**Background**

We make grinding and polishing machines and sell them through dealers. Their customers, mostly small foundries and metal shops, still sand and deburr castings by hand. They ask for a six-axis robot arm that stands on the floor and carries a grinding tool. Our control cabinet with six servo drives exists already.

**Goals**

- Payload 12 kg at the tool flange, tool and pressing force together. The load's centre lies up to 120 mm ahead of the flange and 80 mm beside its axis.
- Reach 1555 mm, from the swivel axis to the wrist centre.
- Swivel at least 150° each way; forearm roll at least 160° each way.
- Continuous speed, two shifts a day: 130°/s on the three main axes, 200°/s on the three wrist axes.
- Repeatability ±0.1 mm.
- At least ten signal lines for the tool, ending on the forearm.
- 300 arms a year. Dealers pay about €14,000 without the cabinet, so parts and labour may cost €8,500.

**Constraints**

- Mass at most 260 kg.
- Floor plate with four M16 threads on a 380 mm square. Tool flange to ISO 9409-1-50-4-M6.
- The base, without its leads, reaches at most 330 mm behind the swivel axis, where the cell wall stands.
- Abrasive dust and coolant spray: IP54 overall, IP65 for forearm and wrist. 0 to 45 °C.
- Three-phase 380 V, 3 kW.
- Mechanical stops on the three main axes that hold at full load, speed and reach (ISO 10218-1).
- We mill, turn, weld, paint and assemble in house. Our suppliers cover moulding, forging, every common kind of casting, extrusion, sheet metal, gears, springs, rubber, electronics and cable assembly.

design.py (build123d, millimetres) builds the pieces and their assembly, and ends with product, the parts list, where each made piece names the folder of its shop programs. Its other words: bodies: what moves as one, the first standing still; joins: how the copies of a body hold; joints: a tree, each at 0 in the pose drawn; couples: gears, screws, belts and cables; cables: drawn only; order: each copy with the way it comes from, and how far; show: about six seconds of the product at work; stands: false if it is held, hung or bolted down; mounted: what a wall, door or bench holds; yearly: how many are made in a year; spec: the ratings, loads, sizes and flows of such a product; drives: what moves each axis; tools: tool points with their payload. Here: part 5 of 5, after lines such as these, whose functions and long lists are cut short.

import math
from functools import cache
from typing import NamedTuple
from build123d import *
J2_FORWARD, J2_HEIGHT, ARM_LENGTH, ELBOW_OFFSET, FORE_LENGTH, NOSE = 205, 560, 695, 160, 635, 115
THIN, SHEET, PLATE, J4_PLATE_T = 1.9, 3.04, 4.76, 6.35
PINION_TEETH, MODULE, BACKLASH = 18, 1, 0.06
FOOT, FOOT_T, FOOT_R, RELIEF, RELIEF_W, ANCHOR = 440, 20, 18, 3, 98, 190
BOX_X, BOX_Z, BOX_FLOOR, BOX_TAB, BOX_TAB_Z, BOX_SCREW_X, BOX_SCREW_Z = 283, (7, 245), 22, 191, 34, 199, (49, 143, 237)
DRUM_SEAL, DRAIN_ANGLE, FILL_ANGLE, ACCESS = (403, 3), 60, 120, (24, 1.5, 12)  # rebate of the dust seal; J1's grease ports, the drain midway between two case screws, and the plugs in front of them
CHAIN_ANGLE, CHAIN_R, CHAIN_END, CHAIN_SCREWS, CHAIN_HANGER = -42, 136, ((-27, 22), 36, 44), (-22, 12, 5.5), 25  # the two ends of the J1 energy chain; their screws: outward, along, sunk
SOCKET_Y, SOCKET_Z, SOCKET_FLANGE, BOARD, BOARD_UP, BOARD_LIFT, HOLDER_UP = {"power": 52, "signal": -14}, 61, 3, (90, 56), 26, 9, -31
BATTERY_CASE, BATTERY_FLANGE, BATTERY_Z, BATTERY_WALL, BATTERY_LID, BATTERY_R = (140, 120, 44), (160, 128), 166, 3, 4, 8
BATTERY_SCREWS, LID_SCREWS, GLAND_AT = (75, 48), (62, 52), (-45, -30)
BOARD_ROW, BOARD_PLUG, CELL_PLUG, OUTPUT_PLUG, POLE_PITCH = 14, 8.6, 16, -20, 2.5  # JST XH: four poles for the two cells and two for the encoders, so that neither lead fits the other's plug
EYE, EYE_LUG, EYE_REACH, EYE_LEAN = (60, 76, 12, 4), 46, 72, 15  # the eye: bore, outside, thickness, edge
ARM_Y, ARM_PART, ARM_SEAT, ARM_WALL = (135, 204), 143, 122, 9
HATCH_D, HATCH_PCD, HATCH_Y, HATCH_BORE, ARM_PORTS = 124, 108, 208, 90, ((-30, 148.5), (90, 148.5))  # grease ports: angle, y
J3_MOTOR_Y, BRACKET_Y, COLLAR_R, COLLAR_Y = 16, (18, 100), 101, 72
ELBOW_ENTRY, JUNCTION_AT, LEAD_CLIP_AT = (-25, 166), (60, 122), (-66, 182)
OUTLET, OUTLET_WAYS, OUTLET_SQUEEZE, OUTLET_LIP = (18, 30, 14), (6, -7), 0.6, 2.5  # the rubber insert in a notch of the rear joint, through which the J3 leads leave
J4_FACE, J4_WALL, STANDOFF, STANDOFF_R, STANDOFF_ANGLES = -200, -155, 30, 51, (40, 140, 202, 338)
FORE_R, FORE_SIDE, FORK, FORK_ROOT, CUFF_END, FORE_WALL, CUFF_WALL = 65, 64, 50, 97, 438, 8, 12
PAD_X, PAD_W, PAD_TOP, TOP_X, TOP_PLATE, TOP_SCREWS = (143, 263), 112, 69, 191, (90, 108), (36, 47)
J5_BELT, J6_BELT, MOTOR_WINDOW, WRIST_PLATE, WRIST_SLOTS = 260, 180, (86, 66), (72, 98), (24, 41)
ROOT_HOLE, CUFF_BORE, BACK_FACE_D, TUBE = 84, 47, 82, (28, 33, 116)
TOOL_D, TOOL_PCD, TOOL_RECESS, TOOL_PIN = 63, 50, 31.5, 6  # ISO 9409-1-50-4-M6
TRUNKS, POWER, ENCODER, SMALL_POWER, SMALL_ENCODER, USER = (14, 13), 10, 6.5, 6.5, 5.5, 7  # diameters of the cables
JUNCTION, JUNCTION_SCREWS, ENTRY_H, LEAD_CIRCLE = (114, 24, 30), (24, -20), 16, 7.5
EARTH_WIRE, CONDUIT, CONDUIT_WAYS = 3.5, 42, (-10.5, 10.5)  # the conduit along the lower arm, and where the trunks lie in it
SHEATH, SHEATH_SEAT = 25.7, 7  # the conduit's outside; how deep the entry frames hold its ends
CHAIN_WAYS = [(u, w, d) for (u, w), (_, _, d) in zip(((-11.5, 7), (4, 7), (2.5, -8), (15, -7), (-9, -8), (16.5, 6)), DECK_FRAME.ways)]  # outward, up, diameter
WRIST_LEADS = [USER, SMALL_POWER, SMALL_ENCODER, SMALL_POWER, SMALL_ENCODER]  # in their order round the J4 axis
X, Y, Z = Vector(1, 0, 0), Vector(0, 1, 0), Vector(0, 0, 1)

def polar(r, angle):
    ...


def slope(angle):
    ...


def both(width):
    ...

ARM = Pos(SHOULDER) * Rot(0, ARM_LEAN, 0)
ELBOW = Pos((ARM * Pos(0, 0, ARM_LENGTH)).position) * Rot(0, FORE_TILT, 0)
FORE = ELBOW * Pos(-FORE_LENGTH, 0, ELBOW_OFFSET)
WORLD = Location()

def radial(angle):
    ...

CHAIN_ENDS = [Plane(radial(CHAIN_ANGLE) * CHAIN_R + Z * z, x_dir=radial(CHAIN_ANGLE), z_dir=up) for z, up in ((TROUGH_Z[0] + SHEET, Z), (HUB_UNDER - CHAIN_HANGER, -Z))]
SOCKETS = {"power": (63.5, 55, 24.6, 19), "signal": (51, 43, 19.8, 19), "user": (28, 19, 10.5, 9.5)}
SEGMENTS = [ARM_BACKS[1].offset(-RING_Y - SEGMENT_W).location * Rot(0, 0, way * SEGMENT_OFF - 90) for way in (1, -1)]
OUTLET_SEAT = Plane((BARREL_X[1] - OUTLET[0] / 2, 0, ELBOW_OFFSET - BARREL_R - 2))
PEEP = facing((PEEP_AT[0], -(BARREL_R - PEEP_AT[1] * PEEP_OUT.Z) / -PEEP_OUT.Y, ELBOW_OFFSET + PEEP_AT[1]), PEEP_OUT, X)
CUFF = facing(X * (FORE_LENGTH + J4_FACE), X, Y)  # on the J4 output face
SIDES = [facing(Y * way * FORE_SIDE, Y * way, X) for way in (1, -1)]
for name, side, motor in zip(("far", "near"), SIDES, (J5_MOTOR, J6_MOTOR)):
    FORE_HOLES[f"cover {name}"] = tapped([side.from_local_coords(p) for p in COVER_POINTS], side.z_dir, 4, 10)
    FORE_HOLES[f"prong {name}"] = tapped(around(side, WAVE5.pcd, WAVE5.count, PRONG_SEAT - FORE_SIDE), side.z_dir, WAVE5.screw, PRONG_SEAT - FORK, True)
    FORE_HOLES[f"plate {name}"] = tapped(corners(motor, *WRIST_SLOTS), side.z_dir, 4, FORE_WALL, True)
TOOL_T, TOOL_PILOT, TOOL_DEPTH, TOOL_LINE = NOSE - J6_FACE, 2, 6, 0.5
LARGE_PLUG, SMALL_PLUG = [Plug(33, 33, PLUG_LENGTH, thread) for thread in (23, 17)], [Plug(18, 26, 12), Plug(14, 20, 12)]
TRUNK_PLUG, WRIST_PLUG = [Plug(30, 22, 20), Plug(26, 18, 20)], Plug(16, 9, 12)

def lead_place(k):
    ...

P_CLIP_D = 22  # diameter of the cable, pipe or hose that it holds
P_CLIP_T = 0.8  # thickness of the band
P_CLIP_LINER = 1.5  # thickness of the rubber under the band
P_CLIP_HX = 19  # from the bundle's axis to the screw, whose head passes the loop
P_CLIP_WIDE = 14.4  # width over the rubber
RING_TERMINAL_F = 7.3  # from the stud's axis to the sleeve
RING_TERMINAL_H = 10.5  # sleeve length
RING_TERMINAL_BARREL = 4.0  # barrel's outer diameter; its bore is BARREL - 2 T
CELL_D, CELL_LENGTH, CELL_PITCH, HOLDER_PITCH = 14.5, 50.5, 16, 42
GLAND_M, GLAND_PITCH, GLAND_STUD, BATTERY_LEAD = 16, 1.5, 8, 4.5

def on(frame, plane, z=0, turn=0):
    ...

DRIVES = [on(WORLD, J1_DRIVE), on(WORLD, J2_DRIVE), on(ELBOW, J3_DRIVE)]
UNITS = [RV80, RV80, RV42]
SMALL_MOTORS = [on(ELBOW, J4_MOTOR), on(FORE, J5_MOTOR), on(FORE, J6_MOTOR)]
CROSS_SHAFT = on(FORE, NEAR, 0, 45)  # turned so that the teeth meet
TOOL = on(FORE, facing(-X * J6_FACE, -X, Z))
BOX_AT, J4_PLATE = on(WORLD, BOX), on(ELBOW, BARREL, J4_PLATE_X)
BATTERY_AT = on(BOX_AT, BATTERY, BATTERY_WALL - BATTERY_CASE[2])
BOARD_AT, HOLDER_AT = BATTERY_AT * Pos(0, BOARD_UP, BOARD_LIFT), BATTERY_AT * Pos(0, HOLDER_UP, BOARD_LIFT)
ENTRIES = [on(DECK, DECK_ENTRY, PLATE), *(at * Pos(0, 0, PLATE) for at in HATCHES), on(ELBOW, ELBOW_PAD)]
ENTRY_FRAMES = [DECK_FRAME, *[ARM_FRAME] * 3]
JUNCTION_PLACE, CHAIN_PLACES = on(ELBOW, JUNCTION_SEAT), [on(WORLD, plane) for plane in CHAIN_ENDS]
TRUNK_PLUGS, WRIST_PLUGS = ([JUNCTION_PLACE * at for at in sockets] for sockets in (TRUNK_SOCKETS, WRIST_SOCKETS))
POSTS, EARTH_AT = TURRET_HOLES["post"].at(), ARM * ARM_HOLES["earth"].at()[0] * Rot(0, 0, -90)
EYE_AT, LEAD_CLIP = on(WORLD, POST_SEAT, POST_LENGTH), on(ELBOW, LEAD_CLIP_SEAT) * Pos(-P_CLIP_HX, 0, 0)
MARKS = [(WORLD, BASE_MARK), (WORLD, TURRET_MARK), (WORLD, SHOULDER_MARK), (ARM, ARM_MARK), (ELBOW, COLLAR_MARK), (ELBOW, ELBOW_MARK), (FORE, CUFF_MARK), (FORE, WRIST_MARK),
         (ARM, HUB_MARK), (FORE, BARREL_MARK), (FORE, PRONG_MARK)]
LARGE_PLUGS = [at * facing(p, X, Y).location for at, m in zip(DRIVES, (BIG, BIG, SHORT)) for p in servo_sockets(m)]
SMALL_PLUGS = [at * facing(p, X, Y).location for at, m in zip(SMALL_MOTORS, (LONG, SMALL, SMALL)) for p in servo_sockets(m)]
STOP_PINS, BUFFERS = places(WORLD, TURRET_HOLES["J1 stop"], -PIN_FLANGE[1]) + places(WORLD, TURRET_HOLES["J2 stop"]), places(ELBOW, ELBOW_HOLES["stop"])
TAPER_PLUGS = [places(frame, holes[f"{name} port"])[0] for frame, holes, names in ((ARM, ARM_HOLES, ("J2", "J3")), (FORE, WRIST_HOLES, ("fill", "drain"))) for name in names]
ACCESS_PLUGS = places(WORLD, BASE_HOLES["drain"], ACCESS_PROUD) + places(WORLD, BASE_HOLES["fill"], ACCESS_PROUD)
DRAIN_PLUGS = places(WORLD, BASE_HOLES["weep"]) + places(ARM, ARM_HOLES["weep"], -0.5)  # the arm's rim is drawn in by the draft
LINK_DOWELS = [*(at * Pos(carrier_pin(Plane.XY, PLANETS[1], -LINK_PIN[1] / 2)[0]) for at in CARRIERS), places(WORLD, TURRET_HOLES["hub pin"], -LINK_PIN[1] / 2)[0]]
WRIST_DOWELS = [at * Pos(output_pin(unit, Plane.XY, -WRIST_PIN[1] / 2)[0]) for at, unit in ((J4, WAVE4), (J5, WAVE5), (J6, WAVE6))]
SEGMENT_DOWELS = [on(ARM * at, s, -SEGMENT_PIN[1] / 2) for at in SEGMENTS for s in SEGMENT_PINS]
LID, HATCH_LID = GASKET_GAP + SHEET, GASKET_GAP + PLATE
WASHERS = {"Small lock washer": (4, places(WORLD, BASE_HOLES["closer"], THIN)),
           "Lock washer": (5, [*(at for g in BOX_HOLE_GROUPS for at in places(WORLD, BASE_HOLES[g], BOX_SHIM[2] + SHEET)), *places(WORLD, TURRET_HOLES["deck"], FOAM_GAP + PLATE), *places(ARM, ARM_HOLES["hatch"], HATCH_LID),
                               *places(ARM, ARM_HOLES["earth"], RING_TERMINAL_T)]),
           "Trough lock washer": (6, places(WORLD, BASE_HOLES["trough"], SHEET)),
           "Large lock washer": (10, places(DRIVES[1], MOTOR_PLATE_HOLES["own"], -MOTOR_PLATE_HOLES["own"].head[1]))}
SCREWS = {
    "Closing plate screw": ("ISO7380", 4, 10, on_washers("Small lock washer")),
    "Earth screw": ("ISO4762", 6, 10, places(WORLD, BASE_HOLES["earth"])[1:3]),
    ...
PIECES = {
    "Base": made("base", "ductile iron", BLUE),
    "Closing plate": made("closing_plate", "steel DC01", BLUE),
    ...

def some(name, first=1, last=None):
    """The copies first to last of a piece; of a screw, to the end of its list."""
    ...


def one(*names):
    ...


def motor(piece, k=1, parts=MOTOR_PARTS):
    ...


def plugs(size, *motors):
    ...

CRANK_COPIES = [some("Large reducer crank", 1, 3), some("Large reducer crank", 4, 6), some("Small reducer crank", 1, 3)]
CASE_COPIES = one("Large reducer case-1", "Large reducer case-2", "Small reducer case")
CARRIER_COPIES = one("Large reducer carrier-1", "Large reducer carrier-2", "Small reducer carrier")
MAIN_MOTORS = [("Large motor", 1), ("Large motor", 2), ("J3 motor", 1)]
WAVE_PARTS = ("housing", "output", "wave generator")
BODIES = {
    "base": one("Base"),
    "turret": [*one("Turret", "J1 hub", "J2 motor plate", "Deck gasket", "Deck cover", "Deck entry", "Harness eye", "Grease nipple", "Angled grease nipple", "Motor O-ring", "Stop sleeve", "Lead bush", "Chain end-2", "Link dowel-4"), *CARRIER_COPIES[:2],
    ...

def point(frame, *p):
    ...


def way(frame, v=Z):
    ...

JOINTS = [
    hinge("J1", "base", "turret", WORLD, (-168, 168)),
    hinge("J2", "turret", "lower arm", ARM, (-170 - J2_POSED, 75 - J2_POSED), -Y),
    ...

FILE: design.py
# With the motor on the carrier, each cycloidal stage gives planet / pinion x pins = 120 to 1.
COUPLES = [
    *(c for k, (unit, sense, output) in enumerate(zip(UNITS, (1, -1, 1), (CARRIER_COPIES[0], CASE_COPIES[1], CARRIER_COPIES[2]))) for j in [f"J{k + 1}"] for c in (
        {"follows": f"{j} crank 1", "drive": j, "ratio": sense * unit.pins, "between": [CRANK_COPIES[k][0], output], "unit": True},
        {"follows": f"{j} rotor", "drive": f"{j} crank 1", "ratio": -unit.planet / PINION_TEETH, "between": [f"Input gear-{k + 1}", CRANK_COPIES[k][0]]},
        *({"follows": f"{j} crank {i + 1}", "drive": f"{j} rotor", "ratio": -PINION_TEETH / unit.planet, "between": [CRANK_COPIES[k][i], f"Input gear-{k + 1}"]} for i in (1, 2)))),
    *({"follows": f"{j} input", "drive": j, "ratio": -ratio, "between": one(f"{j} reducer wave generator", f"{j} reducer output"), "unit": True} for j, ratio in (("J4", 30), ("J5", 80), ("J6", 80))),
    {"follows": "J4 rotor", "drive": "J4 input", "between": one("J4 motor pulley", "J4 hollow pulley"), "belt": "J4 belt-1"},
    {"follows": "J5 rotor", "drive": "J5 input", "between": ["Wrist pulley-1", "Driven pulley-1"], "belt": "J5 belt-1"},
    {"follows": "cross shaft", "drive": "J6 input", "ratio": 1, "between": ["Mitre gear-1", "Mitre gear-2"]},
    {"follows": "J6 rotor", "drive": "cross shaft", "between": ["Wrist pulley-2", "Driven pulley-2"], "belt": "J6 belt-1"},
]


def drive(joint, piece, k, rated, peak, speed, **more):
    return {"joint": joint, "by": motor(piece, k, ["stator", "rotor"]), "rated": rated, "peak": peak, "speed": speed, "brake": True, **more}


def put(copies, frame=WORLD, v=Z, travel=60):
    return {"put": one(*copies) if isinstance(copies, list) else [copies if copies[0] == "@" else one(copies)[0]], "from": way(frame, v), "travel": travel}


def screw_in(name, first=1, last=None):
    """Screws that go in side by side."""
    _, _, length, spots = SCREWS[name]
    return put(some(name, first, last), spots[first - 1], Z, length + 5)


def lay(name, first, last):
    return put(some(name, first, last), WASHERS[name][1][first - 1], Z, 15)


def group(name, *steps):
    return {"group": name, "steps": [{"put": steps[0]}, *steps[1:]]}


def wind(name):
    return {"put": one(name), "in_place": "wound"}  # an endless belt, hung on the motor's pulley and slid onto the driven one


def main_motor(k):
    """The input gear is keyed and screwed to the motor's shaft on the bench."""
    return group(f"J{k + 1} motor", motor(*MAIN_MOTORS[k]), put(f"Input gear-{k + 1}", DRIVES[k]), put(f"Gear sealing ring-{k + 1}", DRIVES[k], Z, 10), screw_in("Input gear screw", k + 1, k + 1))


def small_motor(name, k, copies, plate, pulley):
    at = SMALL_MOTORS[k]
    return group(name, copies, put(plate, at, Z, 40), screw_in("Small motor screw", 4 * k + 1, 4 * k + 4), put(pulley, at, Z, 30), screw_in("Set screw", k + 1, k + 1), put(plugs("Small", k + 1), at, X, 15))


def o_ring(name):
    return {"put": one(name), "in_place": "opened"}  # stretched over its spigot


def reducer(k):
    return group(f"J{k + 1} reducer", [CASE_COPIES[k], CARRIER_COPIES[k], *CRANK_COPIES[k]], o_ring(("Large O-ring-1", "Large O-ring-2", "Small O-ring-1")[k]))


def stop_buffer(k):
    return put([f"Stop buffer core-{k}", f"Stop buffer-{k}"], BUFFERS[k - 1], Z, 30), screw_in("Stop screw", k, k)


def stop_pin(k, sleeve):
    return put(f"Stop pin-{k}", STOP_PINS[k - 1], Z, 25), put(sleeve, STOP_PINS[k - 1], Z, 30)


def base_socket(kind):
    """In through the window of the battery case, and back into its hole."""
    return {"put": one(f"{kind.capitalize()} socket"), "path": [[-20, 0, 0], [0, -SOCKET_Y[kind], BATTERY_Z - SOCKET_Z], [80, 0, 0]]}


def fit(name, spots, *numbers):
    """Dowels and plugs, each along its own axis."""
    return [put(f"{name}-{k}", spots[k - 1], Z, 20) for k in numbers]


def entry(name, k):
    return put(name, ENTRIES[k], Z, 20), screw_in("Entry screw", 4 * k + 1, 4 * k + 4)


def zero_plate(k):
    return put(f"Zero plate-{k}", on(*MARKS[k - 1]), Z, 10), screw_in("Zero plate screw", 2 * k - 1, 2 * k)


ORDER = [
    {"put": ["Base-1"]},
    group("trough", one("Trough floor"), put("Inner guide", WORLD, Z, 20), put("Outer guide", WORLD, Z, 220), put("Chain shelf", WORLD, Z, 50)), put("@trough", WORLD, Z, 280), lay("Trough lock washer", 1, 3), screw_in("Trough screw"),
    put("Grease plug-1", WORLD, radial(DRAIN_ANGLE), 130), put("Chain end-1", WORLD, Z, 300), screw_in("Chain screw", 1, 2), put("Dust seal", WORLD, Z, 10),
    put("Closing plate", WORLD, -Z, 20), lay("Small lock washer", 1, 6), screw_in("Closing plate screw"), put(some("Dowel hole plug", 1, 2), WORLD, Z, 15), *fit("Drain plug", DRAIN_PLUGS, 1, 2), screw_in("Earth screw"),
    reducer(0), put("@J1 reducer", WORLD, Z, 160), screw_in("Large case screw", 1, 12),
    group("turret", one("Turret"), *fit("Link dowel", LINK_DOWELS, 4, 2), put("J1 hub", WORLD, -Z), screw_in("Hub screw"), *fit("Link dowel", LINK_DOWELS, 1), put("Grease nipple", WORLD, radial(FILL_ANGLE), 15),
          put("Input seal-1", WORLD, Z, 420), put("Lead bush", WORLD, X, 40), *stop_pin(1, "Stop sleeve"), put(some("Chain hanger", 1, 2), WORLD, -Z, 15), put("Chain end-2", WORLD, -Z, 15), screw_in("Chain screw", 3)),
    put("@turret", WORLD, Z, 110), screw_in("Large carrier screw", 1, 9), *fit("Access plug", ACCESS_PLUGS, 1, 2),
    put("Motor O-ring", WORLD, Z, 420), main_motor(0), put("@J1 motor", WORLD, Z, 480), screw_in("Large motor screw", 1, 4),
    put("Deck gasket", WORLD, Z, 15), put(some("Deck spacer", 1, 7), WORLD, Z, 15), put("Deck cover", WORLD, Z, 15), lay("Lock washer", 7, 13), screw_in("Deck screw"), *entry("Deck entry", 0),
    reducer(1), reducer(2),
    group("lower arm", one("Lower arm"), put("@J2 reducer", ARM, -Y), screw_in("Large case screw", 13), put("@J3 reducer", ARM, -Y), screw_in("Small case screw"), put(some("Grease plug", 2, 3), ARM, Y),
          *fit("Taper plug", TAPER_PLUGS, 1, 2), *fit("Drain plug", DRAIN_PLUGS, 3), *zero_plate(4), *zero_plate(9), *fit("Segment dowel", SEGMENT_DOWELS, 1, 2, 3, 4),
          *(step for k, at in enumerate(SEGMENTS) for step in (put(f"Stop segment-{k + 1}", ARM * at, X, 20), *(screw_in("Segment screw", 2 * k + i, 2 * k + i) for i in (1, 2))))),
    put("@lower arm", ARM, Y, 80), put("Input seal-2", WORLD, -Y, 160), screw_in("Large carrier screw", 10), put("J2 motor plate", WORLD, -Y, 160), lay("Large lock washer", 1, 2), screw_in("Motor plate screw"),
    main_motor(1), put("@J2 motor", WORLD, -Y, 220), screw_in("J2 motor screw"), put("Angled grease nipple", WORLD, Z, 15),
    *stop_pin(2, "Stop roller-1"), *stop_pin(3, "Stop roller-2"), put("Harness post-1", WORLD, Y, 20), put("Harness post-2", WORLD, Y, 20), put("Harness eye", WORLD, Y, 15), put(some("Harness eye washer", 1, 2), WORLD, Y, 15), screw_in("Harness eye screw"),
    small_motor("J4 motor", 0, motor("J4 motor"), "J4 motor plate", "J4 motor pulley"),
    group("elbow", one("Elbow housing"), put(motor("J4 reducer", 1, WAVE_PARTS), ELBOW, -X), screw_in("J4 reducer screw"), put("J4 hollow pulley", ELBOW, X, 250), screw_in("J4 pulley screw"), put(some("J4 standoff", 1, 4), ELBOW, X, 250),
          put("@J4 motor", ELBOW, X, 250), wind("J4 belt"), screw_in("J4 plate screw"), *stop_buffer(1), *stop_buffer(2), put("Input seal-3", ELBOW, -Y, 130),
          put("Grease plug-4", ELBOW, -Z, 15), *zero_plate(5), screw_in("Gauge thread screw"), *fit("Link dowel", LINK_DOWELS, 3), put("Pressure ring", ELBOW, -Y, 130)),
    put("@elbow", ELBOW, -Y, 80), screw_in("Small carrier screw"), main_motor(2), put("@J3 motor", ELBOW, -Y, 190), screw_in("Large motor screw", 5),
    group("forearm", one("Forearm"), put("Cable sleeve", FORE, X, 30), *fit("Wrist dowel", WRIST_DOWELS, 1), *zero_plate(11)), put("@forearm", FORE, -X, 120), screw_in("Forearm screw"),
    group("junction", one("Harness junction"), put(["Power trunk plug", "Signal trunk plug"], ELBOW, -X, 15), put(some("Wrist lead plug", 1, 5), ELBOW, Z, 15)), put("@junction", ELBOW, X, 70), screw_in("Elbow junction screw"),
    put("Lead outlet", ELBOW, X, 25), put(["Lead clip", "Lead clip liner"], ELBOW, X, 50), screw_in("Lead clip screw"), put("Lead grip", FORE, -X, 520), put("Fork plug", FORE, -X, 180),
    group("wrist", one("Wrist body"), *zero_plate(8), *zero_plate(10), *fit("Wrist dowel", WRIST_DOWELS, 2), *fit("Taper plug", TAPER_PLUGS, 3, 4)),
    put("@wrist", FORE, -X, 130), put(motor("J5 reducer", 1, WAVE_PARTS), FORE, Y), screw_in("Prong screw", 1, 8), screw_in("Wrist screw"),
    group("J6 reducer", motor("J6 reducer", 1, WAVE_PARTS), o_ring("J6 O-ring"), put("Mitre gear-2", FORE, X, 30), screw_in("Set screw", 7)), put("@J6 reducer", FORE, -X), screw_in("J6 reducer screw"),
    group("cross shaft", one("Cross shaft"), *(put([f"Shaft bearing inner ring-{k}", f"Shaft bearing outer ring-{k}"], CROSS_SHAFT, v, 50) for k, v in ((1, -Z), (2, Z)))),
    group("trunnion", one("Wrist trunnion"), put("@cross shaft", CROSS_SHAFT, Z, 70), put("Circlip", CROSS_SHAFT, Z, 40), put("Shaft seal", CROSS_SHAFT, Z, 40), o_ring("Trunnion O-ring"),
          put("Mitre key", CROSS_SHAFT, X, 10), put("Mitre gear-1", CROSS_SHAFT, -Z, 30), screw_in("Set screw", 6, 6)),
    put("@trunnion", FORE, -Y, 80), screw_in("Trunnion screw"),
    group("bearing support", one("Bearing support"), put(one("Prong bearing inner ring", "Prong bearing outer ring"), FORE, Y, 25), put("Prong seal", FORE, Y, 15)), put("@bearing support", FORE, -Y), screw_in("Prong screw", 9),
    put("Pulley key", CROSS_SHAFT, X, 10), put("Driven pulley-2", FORE, -Y, 30), screw_in("Set screw", 5, 5), put("Driven pulley-1", FORE, Y, 30), screw_in("Set screw", 4, 4),
    *(step for k, j in ((1, "J5"), (2, "J6")) for step in (small_motor(f"{j} motor", k, motor("Wrist motor", k), f"Wrist motor plate-{k}", f"Wrist pulley-{k}"), put(f"@{j} motor", SMALL_MOTORS[k], Z, 130), wind(f"{j} belt"), screw_in("Wrist plate screw", 4 * k - 3, 4 * k))),
    group("flange", one("Tool flange"), *fit("Wrist dowel", WRIST_DOWELS, 3)), put("@flange", TOOL, Z, 15), screw_in("Tool flange screw"),
    *(step for k in (0, 1) for step in (put(f"Side gasket-{k + 1}", on(FORE, SIDES[k])), put(f"Side cover-{k + 1}", on(FORE, SIDES[k])), screw_in("Side cover screw", 7 * k + 1, 7 * k + 7))),
    put("Top gasket", FORE, Z, 15), put("Top plate", FORE, Z, 15), screw_in("Top plate screw"), put("User socket", FORE, Z, 20), screw_in("Socket screw", 9),
    put("Elbow gasket", ELBOW, X, 15), put("Elbow cover", ELBOW, X, 15), screw_in("Elbow cover screw"), put(some("Cap sealing ring", 1, 2), ELBOW, Z, 15), put(some("Top cap", 1, 2), ELBOW, Z, 15), put("Belt inspection plug", on(ELBOW, PEEP), Z, 15),
    put(["Earth terminal", "Earth terminal sleeve"], ARM, Y, 45), put("Lock washer-26", ARM, Y, 45), screw_in("Arm earth screw"),
    put(some("Hatch gasket", 1, 2), ARM, Y, 15), put(some("Arm hatch", 1, 2), ARM, Y, 15), lay("Lock washer", 14, 25), screw_in("Hatch screw"),
    *entry("Arm entry-1", 1), *entry("Arm entry-2", 2), *entry("Elbow entry", 3), screw_in("Lifting thread screw"),
    *(put(plugs("Large", k + 1), at, X, 20) for k, at in enumerate(DRIVES)),
    group("box", one("Connector box"), put("Box frame", BOX_AT, Z, 40), put("Box gasket", BOX_AT, Z, 40)),
    put(some("Box shim", 1, 3), WORLD, Y, 10), put(some("Box shim", 4, 6), WORLD, -Y, 10), put("@box", WORLD, X), lay("Lock washer", 1, 3), screw_in("Box screw", 1, 3), lay("Lock washer", 4, 6), screw_in("Box screw", 4),
    base_socket("power"), base_socket("signal"), screw_in("Socket screw", 1, 8),
    group("battery", one("Battery case"), put("Cable gland", BATTERY_AT, -Z, 15), put("Battery board", BATTERY_AT), screw_in("Board screw"), put("Cell holder", BATTERY_AT), screw_in("Holder screw")),
    put("@battery", BATTERY_AT, Z, 80), screw_in("Battery case screw"), put(some("Encoder cell", 1, 2), BATTERY_AT), put("Battery lid", BATTERY_AT, Z, 15), screw_in("Battery lid screw"),
    *(step for k in (1, 2, 3, 6, 7) for step in zero_plate(k)),
]

JOINS = [
    *([f"Dowel hole plug-{k}", "Base-1", "press"] for k in (1, 2)),
    *([f"Drain plug-{k + 1}", *one(piece), "press"] for k, piece in enumerate(("Base", "Base", "Lower arm"))),
    *([f"Encoder cell-{k}", "Cell holder-1", "snap"] for k in (1, 2)),
    *([f"Input seal-{k + 1}", *one(seat_), "press"] for k, seat_ in enumerate(("J1 hub", "Turret", "Elbow housing"))),
    *([plug, housing, "snap"] for k, housing in enumerate(("J4 motor housing-1", "Wrist motor housing-1", "Wrist motor housing-2")) for plug in plugs("Small", k + 1)),
    *([f"{name}-{k + 1}", *one(piece), "press"] for name, pieces in (("Link dowel", ("J1 hub", "Turret", "Elbow housing", "Turret")), ("Wrist dowel", ("Forearm", "Wrist body", "Tool flange")), ("Segment dowel", ["Lower arm"] * 4)) for k, piece in enumerate(pieces)),
    *([plug, "Harness junction-1", "snap"] for plug in (*one("Power trunk plug", "Signal trunk plug"), *some("Wrist lead plug", 1, 5))),
    *([sleeve, f"Stop pin-{k + 1}", "press"] for k, sleeve in enumerate(("Stop sleeve-1", *some("Stop roller", 1, 2)))),
    *([*one(guide, plate), "weld"] for guide in ("Inner guide", "Outer guide") for plate in ("Trough floor", "Chain shelf")),  # TIG stitches, on the side away from the chain
    [*one("Box frame", "Connector box"), "weld"], [*one("Box gasket", "Box frame"), "glue"], [*one("Dust seal", "Base"), "glue"], [*one("Prong bearing inner ring", "Wrist trunnion"), "glue"],
    *([*one(a, b), "snap"] for a, b in (("Belt inspection plug", "Elbow housing"), ("Fork plug", "Forearm"))),
    *([f"Shaft bearing inner ring-{k}", "Cross shaft-1", "press"] for k in (1, 2)),
    *([*one(a, b), "press"] for a, b in (("Lead bush", "Turret"), ("Cable sleeve", "Forearm"), ("Prong seal", "Bearing support"), ("Prong bearing outer ring", "Bearing support"), ("Shaft seal", "Wrist trunnion"), ("Lead grip", "Cable sleeve"))),
]


def run(d, *legs):
    """The way of a cable along corners, each bent as gently as its neighbours allow. A leg is a body, its frame and corners in that frame."""
    bodies, spots = zip(*((body, (frame * Pos(p)).position) for body, frame, *points in legs for p in points))
    spans = [b - a for a, b in zip(spots, spots[1:])]
    bends = [0, *(slope(a.get_angle(b) / 2) for a, b in zip(spans, spans[1:])), 0]
    radii = [span.length / (a + b + 1e-9) for span, a, b in zip(spans, bends, bends[1:])]
    reach = [0, *(bend * min(a, b, 15 * d) for bend, a, b in zip(bends[1:], radii, radii[1:])), 0]
    return [mark_ for k, span in enumerate(spans) for along in [span.normalized()] for mark_ in ((bodies[k], spots[k] + along * reach[k], along), (bodies[k + 1], spots[k + 1] - along * reach[k + 1], along))]


def cable(d, finish, *runs):
    marks = [m for way_ in runs for m in way_]
    kept = [m for m, last in zip(marks, [None, *marks]) if not last or (m[1] - last[1]).length > 2]
    return {"d": d, "finish": finish, "through": [[body, [round(v, 2) for v in p], [round(v, 4) for v in along]] for body, p, along in (*kept[:-1], marks[-1])]}


def loop(u=0, w=0):
    """The way of the energy chain, or of a cable in it: along the trough's floor, up through a half turn, and back under the turret."""
    low, high = (end.from_local_coords((0, 0, CHAIN_END[2] / 2 + w)).Z for end in CHAIN_ENDS)
    bend = (high - low) / 2

    def at(body, back, turn):
        angle = CHAIN_ANGLE - back - math.degrees(polar(bend, turn)[1] / CHAIN_R)
        return body, radial(angle) * (CHAIN_R + u) + Z * (low + bend - polar(bend, turn)[0]), (radial(angle - 90) * polar(1 + u / CHAIN_R, turn)[0] + Z * polar(1, turn)[1]).normalized()
    steps = [CHAIN_RUN * k / 3 for k in (1, 2, 3)]
    return [*(at("base", back, 0) for back in steps), at("base", CHAIN_RUN, 45), *(at("turret", CHAIN_RUN, turn) for turn in (90, 135)), *(at("turret", back, 180) for back in steps[::-1])]


def chain_end(k, u, w, *along):
    """Points on the way of a cable through an end bracket, from the middle toward the loop."""
    return ("base", "turret")[k], CHAIN_PLACES[k], *((u, v * (-1, 1)[k], CHAIN_END[2] / 2 + w) for v in along)


def through(k, body, place, *heights):
    """Points on a way of an entry frame, from its seat outward."""
    return body, ENTRIES[k], *((*ENTRY_FRAMES[k].ways[place][:2], z) for z in heights)


def socket_back(kind, y, z):
    return BOX_X - SHEET - SOCKET_FLANGE - SOCKETS[kind][3], SOCKET_Y[kind] + y, SOCKET_Z + z


def from_base(place, *legs, runs=()):
    """A cable from its socket through the energy chain, over the shelf, up through the deck's entry frame, and on along legs and further runs."""
    (u, w, d), (kind, y, z), half = CHAIN_WAYS[place], SOCKET_WAYS[place], CHAIN_END[1] / 2
    start, grip, level = Vector(socket_back(kind, y, z)), CHAIN_ENDS[0].from_local_coords((u, 0, 0)), CHAIN_ENDS[1].origin.Z - CHAIN_END[2] / 2 - w + BUNDLE_LIFT
    corner = start.X - (start.Y - grip.Y) * slope(-CHAIN_ANGLE) - grip.X
    return cable(d, HARNESS, run(d, ("base", WORLD, start, start - X * max(corner, 2 * d)), chain_end(0, u, w, -half - 30, -half, half)), loop(u, w),
                 run(d, chain_end(1, u, w, half, -half, -half - BUNDLE_STRAIGHT), ("turret", WORLD, (*polar(CHAIN_R + u + BUNDLE_OUT, CHAIN_ANGLE + BUNDLE_ANGLE), level)),
                     through(0, "turret", place, level - ENTRIES[0].position.Z, -PLATE, ENTRY_H), *legs), *runs)


def shoulder_loop(k):
    """A trunk's free way at J2: up from the deck, through the eye, and close round into the arm's lower hatch, over which it swivels."""
    eye = X * EYE_REACH + radial(EYE_LEAN + 180 * k) * (EYE[0] / 4)
    at, (_, hatch, mouth, crown) = (EYE_AT * Pos(eye)).position, through(1, "lower arm", k, ENTRY_H, J2_LOOP[k] - ENTRIES[1].position.Y)
    marks = run(SHEATH, through(0, "turret", k, ENTRY_H, J2_RISE[k]), ("turret", EYE_AT, *(eye + Z * z for z in (-J2_TURN[k], EYE[2] / 2, J2_LOOP[k] - at.Y))), ("turret", hatch, crown), ("lower arm", hatch, mouth))
    return marks[:-2] + marks[-1:]


def elbow_loop(k):
    """A trunk's free way at J3: from the arm's upper hatch, over which it swivels, close round into the elbow."""
    marks = run(SHEATH, through(2, "lower arm", k, ENTRY_H), through(2, "elbow", k, J3_LOOP - ENTRIES[2].position.Y), through(3, "elbow", k, J3_LOOP - BRACKET_Y[1], ENTRY_H))
    return marks[:1] + marks[2:]


def sheath(marks):
    """The conduit over a free loop; its ends sit in the entry frames."""
    start, end = ((body, p + along * way_ * SHEATH_SEAT, along) for (body, p, along), way_ in ((marks[0], -1), (marks[-1], 1)))
    return cable(SHEATH, "black plastic", [start, *marks, end])


def trunk(k):
    """The power trunk (0) or the signal trunk (1), from its socket to its plug in the elbow. It twists in a free loop at J2 and in another at J3."""
    d, inside = TRUNKS[k], ARM_WAY - HATCH_Y - HATCH_LID
    along = "lower arm", ARM, *((CONDUIT_WAYS[k], ARM_WAY, z) for z in (TAP_SPAN[0], CONDUIT_SPAN[1]))
    return from_base(k, runs=[shoulder_loop(k), run(d, through(1, "lower arm", k, 0, inside), along, through(2, "lower arm", k, inside, 0)), elbow_loop(k),
                              run(d, through(3, "elbow", k, 0, -55), ("elbow", TRUNK_PLUGS[k], *((0, 0, TRUNK_PLUG[k].high + z) for z in ((60, 42)[k], 0))))])


def to_plug(body, at, plug, turn, straight):
    """The last of a lead, which meets the side of its plug square; the hood can be turned."""
    reach = (plug.long if turn % 180 == 90 else plug.wide) / 2
    return body, at * Rot(0, 0, turn), (reach + straight, 0, 0.65 * plug.high), (reach, 0, 0.65 * plug.high)


def tail(d, y, way, z, *legs):
    """A lead that is potted into the top (1) or the underside (-1) of the junction, and runs straight to the height z."""
    return cable(d, HARNESS, run(d, ("elbow", ELBOW, *((OUTLET_SEAT.origin.X, y, v) for v in (JUNCTION_AT[1] + way * JUNCTION[1] / 2, z))), *legs))


def beside(marks, offset):
    """The way of a lead that keeps its place in a bundle; offset is that place at the bundle's far end."""
    way_ = []
    for (body, p, along), (_, _, after) in zip(marks[::-1], [marks[-1], *marks[::-1]]):
        offset = offset.rotate(Axis((0, 0, 0), after.cross(along)), after.get_angle(along)) if after.cross(along).length > 1e-6 else offset
        way_.insert(0, (body, p + offset, along))
    return way_


def wrist_lead(place, points, *legs):
    """From its plug through the clip, over the arch behind the J4 motor and along the sleeve, to the lead grip."""
    d, (y, z) = WRIST_LEADS[place], lead_place(place)
    x, side, mouth = JUNCTION_AT[0] + P_CLIP_D / 2 + P_CLIP_LINER + P_CLIP_T, LEAD_CLIP_AT[0] + P_CLIP_HX, J4_FACE + TUBE[2] - CUFF_WALL
    bundle = run(P_CLIP_D, ("elbow", ELBOW, *((x, side, LEAD_CLIP_AT[1] + v) for v in both(P_CLIP_WIDE)), (x, side, J4_ARCH), (x, -side, J4_ARCH), (x, -side, J4_BOW[2]), J4_BOW, *((mouth + v, 0, ELBOW_OFFSET) for v in (30, 0))))
    return cable(d, HARNESS, run(d, ("elbow", WRIST_PLUGS[place], *((0, 0, WRIST_PLUG.high + v) for v in (0, 1)))), beside(bundle, (ELBOW * Pos(0, y, z)).position - ELBOW.position),
                 run(d, ("forearm", FORE, *((CUFF.origin.X - v, y, z) for v in (-CUFF_WALL, CUFF_WALL, 40)), *points), *legs))


# The harness parts at the junction in the elbow: the trunks come from the base with the J1 and J2 leads, and each wrist lead has a plug at both ends.
# With the junction unplugged, the J4 belt comes off over the leads' ends.
# Trunks and wrist leads are torsion cables for 360 degrees a metre, gripped with their joint at the middle of its range.
HARNESS, OVER_MOTOR = "black rubber", 42
J2_LOOP, J3_LOOP, J4_ARCH, J4_BOW = (339, 312), 308, 281, (5, -45, 178)  # how far the loops reach
J2_RISE, J2_TURN = (74, 88), (23, 57)  # the corners of the way from deck to eye, above the one and before the other; no conduit bends tighter than three diameters
# In the base the six cables lie in a link chain for rotary use, which carries itself from its fold to the shelf; along the lower arm the trunks lie in a slit conduit.
# At J2 and J3 each trunk lies in a two-part corrugated conduit of PA12, which keeps sparks and grit off it and swivels in the entry frames.
CHAIN_D, CHAIN_RUN, ARM_WAY, CONDUIT_SPAN, TAP_SPAN = 43, 100, sum(ARM_Y) / 2, (120, 600), (80, 110)
# Past the chain's moving end the cables turn with the turret, so they climb over the rim of the standing outer guide before they swing out to the deck's frame.
BUNDLE_STRAIGHT, BUNDLE_LIFT, BUNDLE_OUT, BUNDLE_ANGLE = 20, 20, 3, 48  # straight on from the bracket; then to a corner so much higher, further out and further round
SOCKET_WAYS = [("power", -6, 8), ("signal", 7, 4), ("power", -17, -9), ("signal", -5, -10), ("power", -4, -10), ("signal", -8, 4)]  # for each way of the deck's frame: the socket, and the place on its back

# Supply and drivers stand in the cabinet, which is left out: 3 x 380 V, 5.4 A in; it reaches the two base sockets by 6 m leads.
# Rail                 source                          volts   amps (rated / peak)
# motor phases J1, J2  drive channels 1, 2             380     6.5 / 19 each    power socket, a lead of 4 x 1.5 + 2 x 0.5 mm2 to each motor
# motor phases J3      drive channel 3                 380     4.2 / 13         power trunk 4 x 1 mm2, junction, power lead
# motor phases J4      drive channel 4                 380     1.6 / 4.8        power trunk 3 x 0.5 mm2, junction, small power lead
# motor phases J5, J6  drive channels 5, 6             380     0.9 / 2.7 each   as J4, then through the J4 sleeve
# brakes J1 to J6      brake outputs of the channels   24      0.8, 0.8, 0.7, 0.3, 0.3, 0.3    a pair in each power lead, 0.25 mm2 in the trunk
# encoders J1 to J6    encoder inputs of the channels  5       0.13 each        signal socket, a lead to J1 and J2; signal trunk, junction, encoder lead (RS-485)
# encoder memory       two cells, battery board        3.6     0.0006           battery lead to the signal socket, a pair in each encoder lead
# 12 user lines        I/O board                       24      0.5 each         signal trunk, junction, user lead to the forearm's socket
# The power trunk has 21 cores, the signal trunk 32 of 0.14 mm2, each on its plug at the junction; the power socket uses 33 poles, the signal socket 36.
# The emergency stops on cabinet and pendant open both drive contactors and the 24 V of the brakes, which spring on.
# Earth runs from the power socket to every motor, and so to turret, elbow and forearm; by a tap of 2.5 mm2 on the power trunk to the lower arm;
# and from the cabinet to the earth screws on the foot.
CABLES = [
    cable(CHAIN_D, "black plastic", run(CHAIN_D, chain_end(0, 0, 0, CHAIN_END[1] / 2, CHAIN_END[1] / 2 + 1)), loop(), run(CHAIN_D, chain_end(1, 0, 0, CHAIN_END[1] / 2 + 1, CHAIN_END[1] / 2))),
    trunk(0), trunk(1), *(sheath(free_loop(k)) for free_loop in (shoulder_loop, elbow_loop) for k in (0, 1)),
    *(from_base(2 + k, through(0, "turret", 2 + k, rise), to_plug("turret", LARGE_PLUGS[k], LARGE_PLUG[k], 180, straight)) for k, rise, straight in ((0, 75, 45), (1, 150, 35))),
    *(from_base(4 + k, through(0, "turret", 4 + k, rise), ("turret", WORLD, (35, 92, z + 50), (-20, 100, z), (-66, 78, z), (-84, 34, z), (x, 26, z), (x, y, z)), to_plug("turret", LARGE_PLUGS[2 + k], LARGE_PLUG[k], 180, J2_FORWARD + x - LARGE_PLUG[k].wide / 2))
      for k, rise, x, y, z in ((0, 115, -142, -110, 386), (1, 135, -132, -150, 397))),
    tail(POWER, OUTLET_WAYS[0], -1, 30, ("elbow", ELBOW, (92, 8, -116)), to_plug("elbow", LARGE_PLUGS[4], LARGE_PLUG[0], 135, 30)),
    tail(ENCODER, OUTLET_WAYS[1], -1, 30, ("elbow", ELBOW, (80, -16, -70)), to_plug("elbow", LARGE_PLUGS[5], LARGE_PLUG[1], 135, 65)),
    tail(SMALL_POWER, -17, 1, 212, ("elbow", ELBOW, (20, -42, 213)), to_plug("elbow", SMALL_PLUGS[0], SMALL_PLUG[0], 0, 33)),
    tail(SMALL_ENCODER, 0, 1, 213, to_plug("elbow", SMALL_PLUGS[1], SMALL_PLUG[1], -90, 1)),
    # Each motor's leads have a bow in the forearm, so that the motor is plugged outside and then slid in.
    *(wrist_lead(place, [(365, 2 * y, -OVER_MOTOR)], to_plug("forearm", SMALL_PLUGS[2 + k], SMALL_PLUG[k], 0, OVER_MOTOR - SMALL_PLUG[k].wide / 2)) for k, place, y in ((0, 3, 12), (1, 2, -12))),
    *(wrist_lead(place, [(374, side * 49, -22), (338, side * 48, OVER_MOTOR), (J5_BELT + 30, y, OVER_MOTOR)], to_plug("forearm", SMALL_PLUGS[4 + k], SMALL_PLUG[k], 180, OVER_MOTOR - SMALL_PLUG[k].wide / 2))
      for k, place, side, y in ((0, 1, -1, -14), (1, 4, 1, 34))),
    wrist_lead(0, [(365, 0, 50), (J5_BELT + 60, 0, 38), (TOP_X, 0, 38), (TOP_X, 0, PAD_TOP + LID - SOCKETS["user"][3])]),

    *(cable(2, "red plastic", run(2, ("base", HOLDER_AT, (u, CELL_PITCH + 1, 9), (u, CELL_PITCH + 8, 9), (u, CELL_PITCH + 8, 26)), ("base", BOARD_AT, (u, -BOARD_ROW, 26), (u, -BOARD_ROW, BOARD_PLUG)))) for u in (CELL_PLUG - POLE_PITCH, CELL_PLUG + POLE_PITCH)),
    cable(BATTERY_LEAD, "grey plastic", run(BATTERY_LEAD, ("base", BOARD_AT, (OUTPUT_PLUG, -BOARD_ROW, BOARD_PLUG), (OUTPUT_PLUG, -BOARD_ROW, 28)), ("base", BATTERY_AT, *((*GLAND_AT, z) for z in (BOARD_LIFT + 28, -20, -42))),
                                            ("base", WORLD, Vector(socket_back("signal", -2, 15)) - X * 58, socket_back("signal", -2, 15)))),
    cable(EARTH_WIRE, "green plastic", run(EARTH_WIRE, ("lower arm", EARTH_AT, *((RING_TERMINAL_F + RING_TERMINAL_H + v, 0, RING_TERMINAL_BARREL / 2) for v in (0, 30))), ("lower arm", ARM, *((CONDUIT_WAYS[0] - (TRUNKS[0] + EARTH_WIRE) / 2, ARM_WAY, z) for z in TAP_SPAN)))),
    cable(CONDUIT, "black plastic", run(CONDUIT, ("lower arm", ARM, *((0, ARM_WAY, z) for z in CONDUIT_SPAN)))),
]

product = {
    "name": "Six-axis grinding robot arm, 12 kg payload, 1555 mm reach",
    "yearly": 300,
    "pieces": PIECES, "bodies": BODIES, "joins": JOINS, "joints": JOINTS, "couples": COUPLES, "cables": CABLES, "order": ORDER,
    "drives": [drive("J1", "Large motor", 1, 780, 1960, 197), drive("J2", "Large motor", 2, 780, 1960, 197), drive("J3", "J3 motor", 1, 410, 1030, 197),
               drive("J4", "J4 motor", 1, 39, 98, 600), drive("J5", "Wrist motor", 1, 38, 110, 375), drive("J6", "Wrist motor", 2, 22, 43, 375, **{"with": "J5"})],
    "tools": [{"on": "Tool flange-1", "at": point(TOOL, 0, 0, TOOL_T), "payload_kg": 12}],
    "show": [{"move": {"J1": -40, "J2": 45, "J3": -10, "J5": -55}, "seconds": 1.2},
             {"move": {"J1": -25, "J2": 62, "J3": -22, "J4": -25, "J5": -62, "J6": 120}, "seconds": 0.8},
             {"move": {"J1": 25, "J2": 62, "J3": -22, "J4": 25, "J5": -62, "J6": -240}, "seconds": 1.2, "steady": True},
             {"move": {"J1": -25, "J2": 52, "J3": -2, "J4": -25, "J5": -52, "J6": 240}, "seconds": 1.2, "steady": True},
             {"move": {"J1": 30, "J2": 20, "J3": -25, "J4": 120, "J5": 60, "J6": 0}, "seconds": 1},
             {"move": {"J1": 0, "J2": 0, "J3": 0, "J4": 0, "J5": 0, "J6": 0}, "seconds": 1}],
    "stands": False, "mounted": ["Base-1"],
    "spec": {"grams": 230000, "volts": 380, "watts": 3000, "ip": 54, "celsius": [0, 45], "mates": [["Tool flange-1", f"PCD {TOOL_PCD}"], ["Base-1", f"holes {2 * ANCHOR}"]]},
}
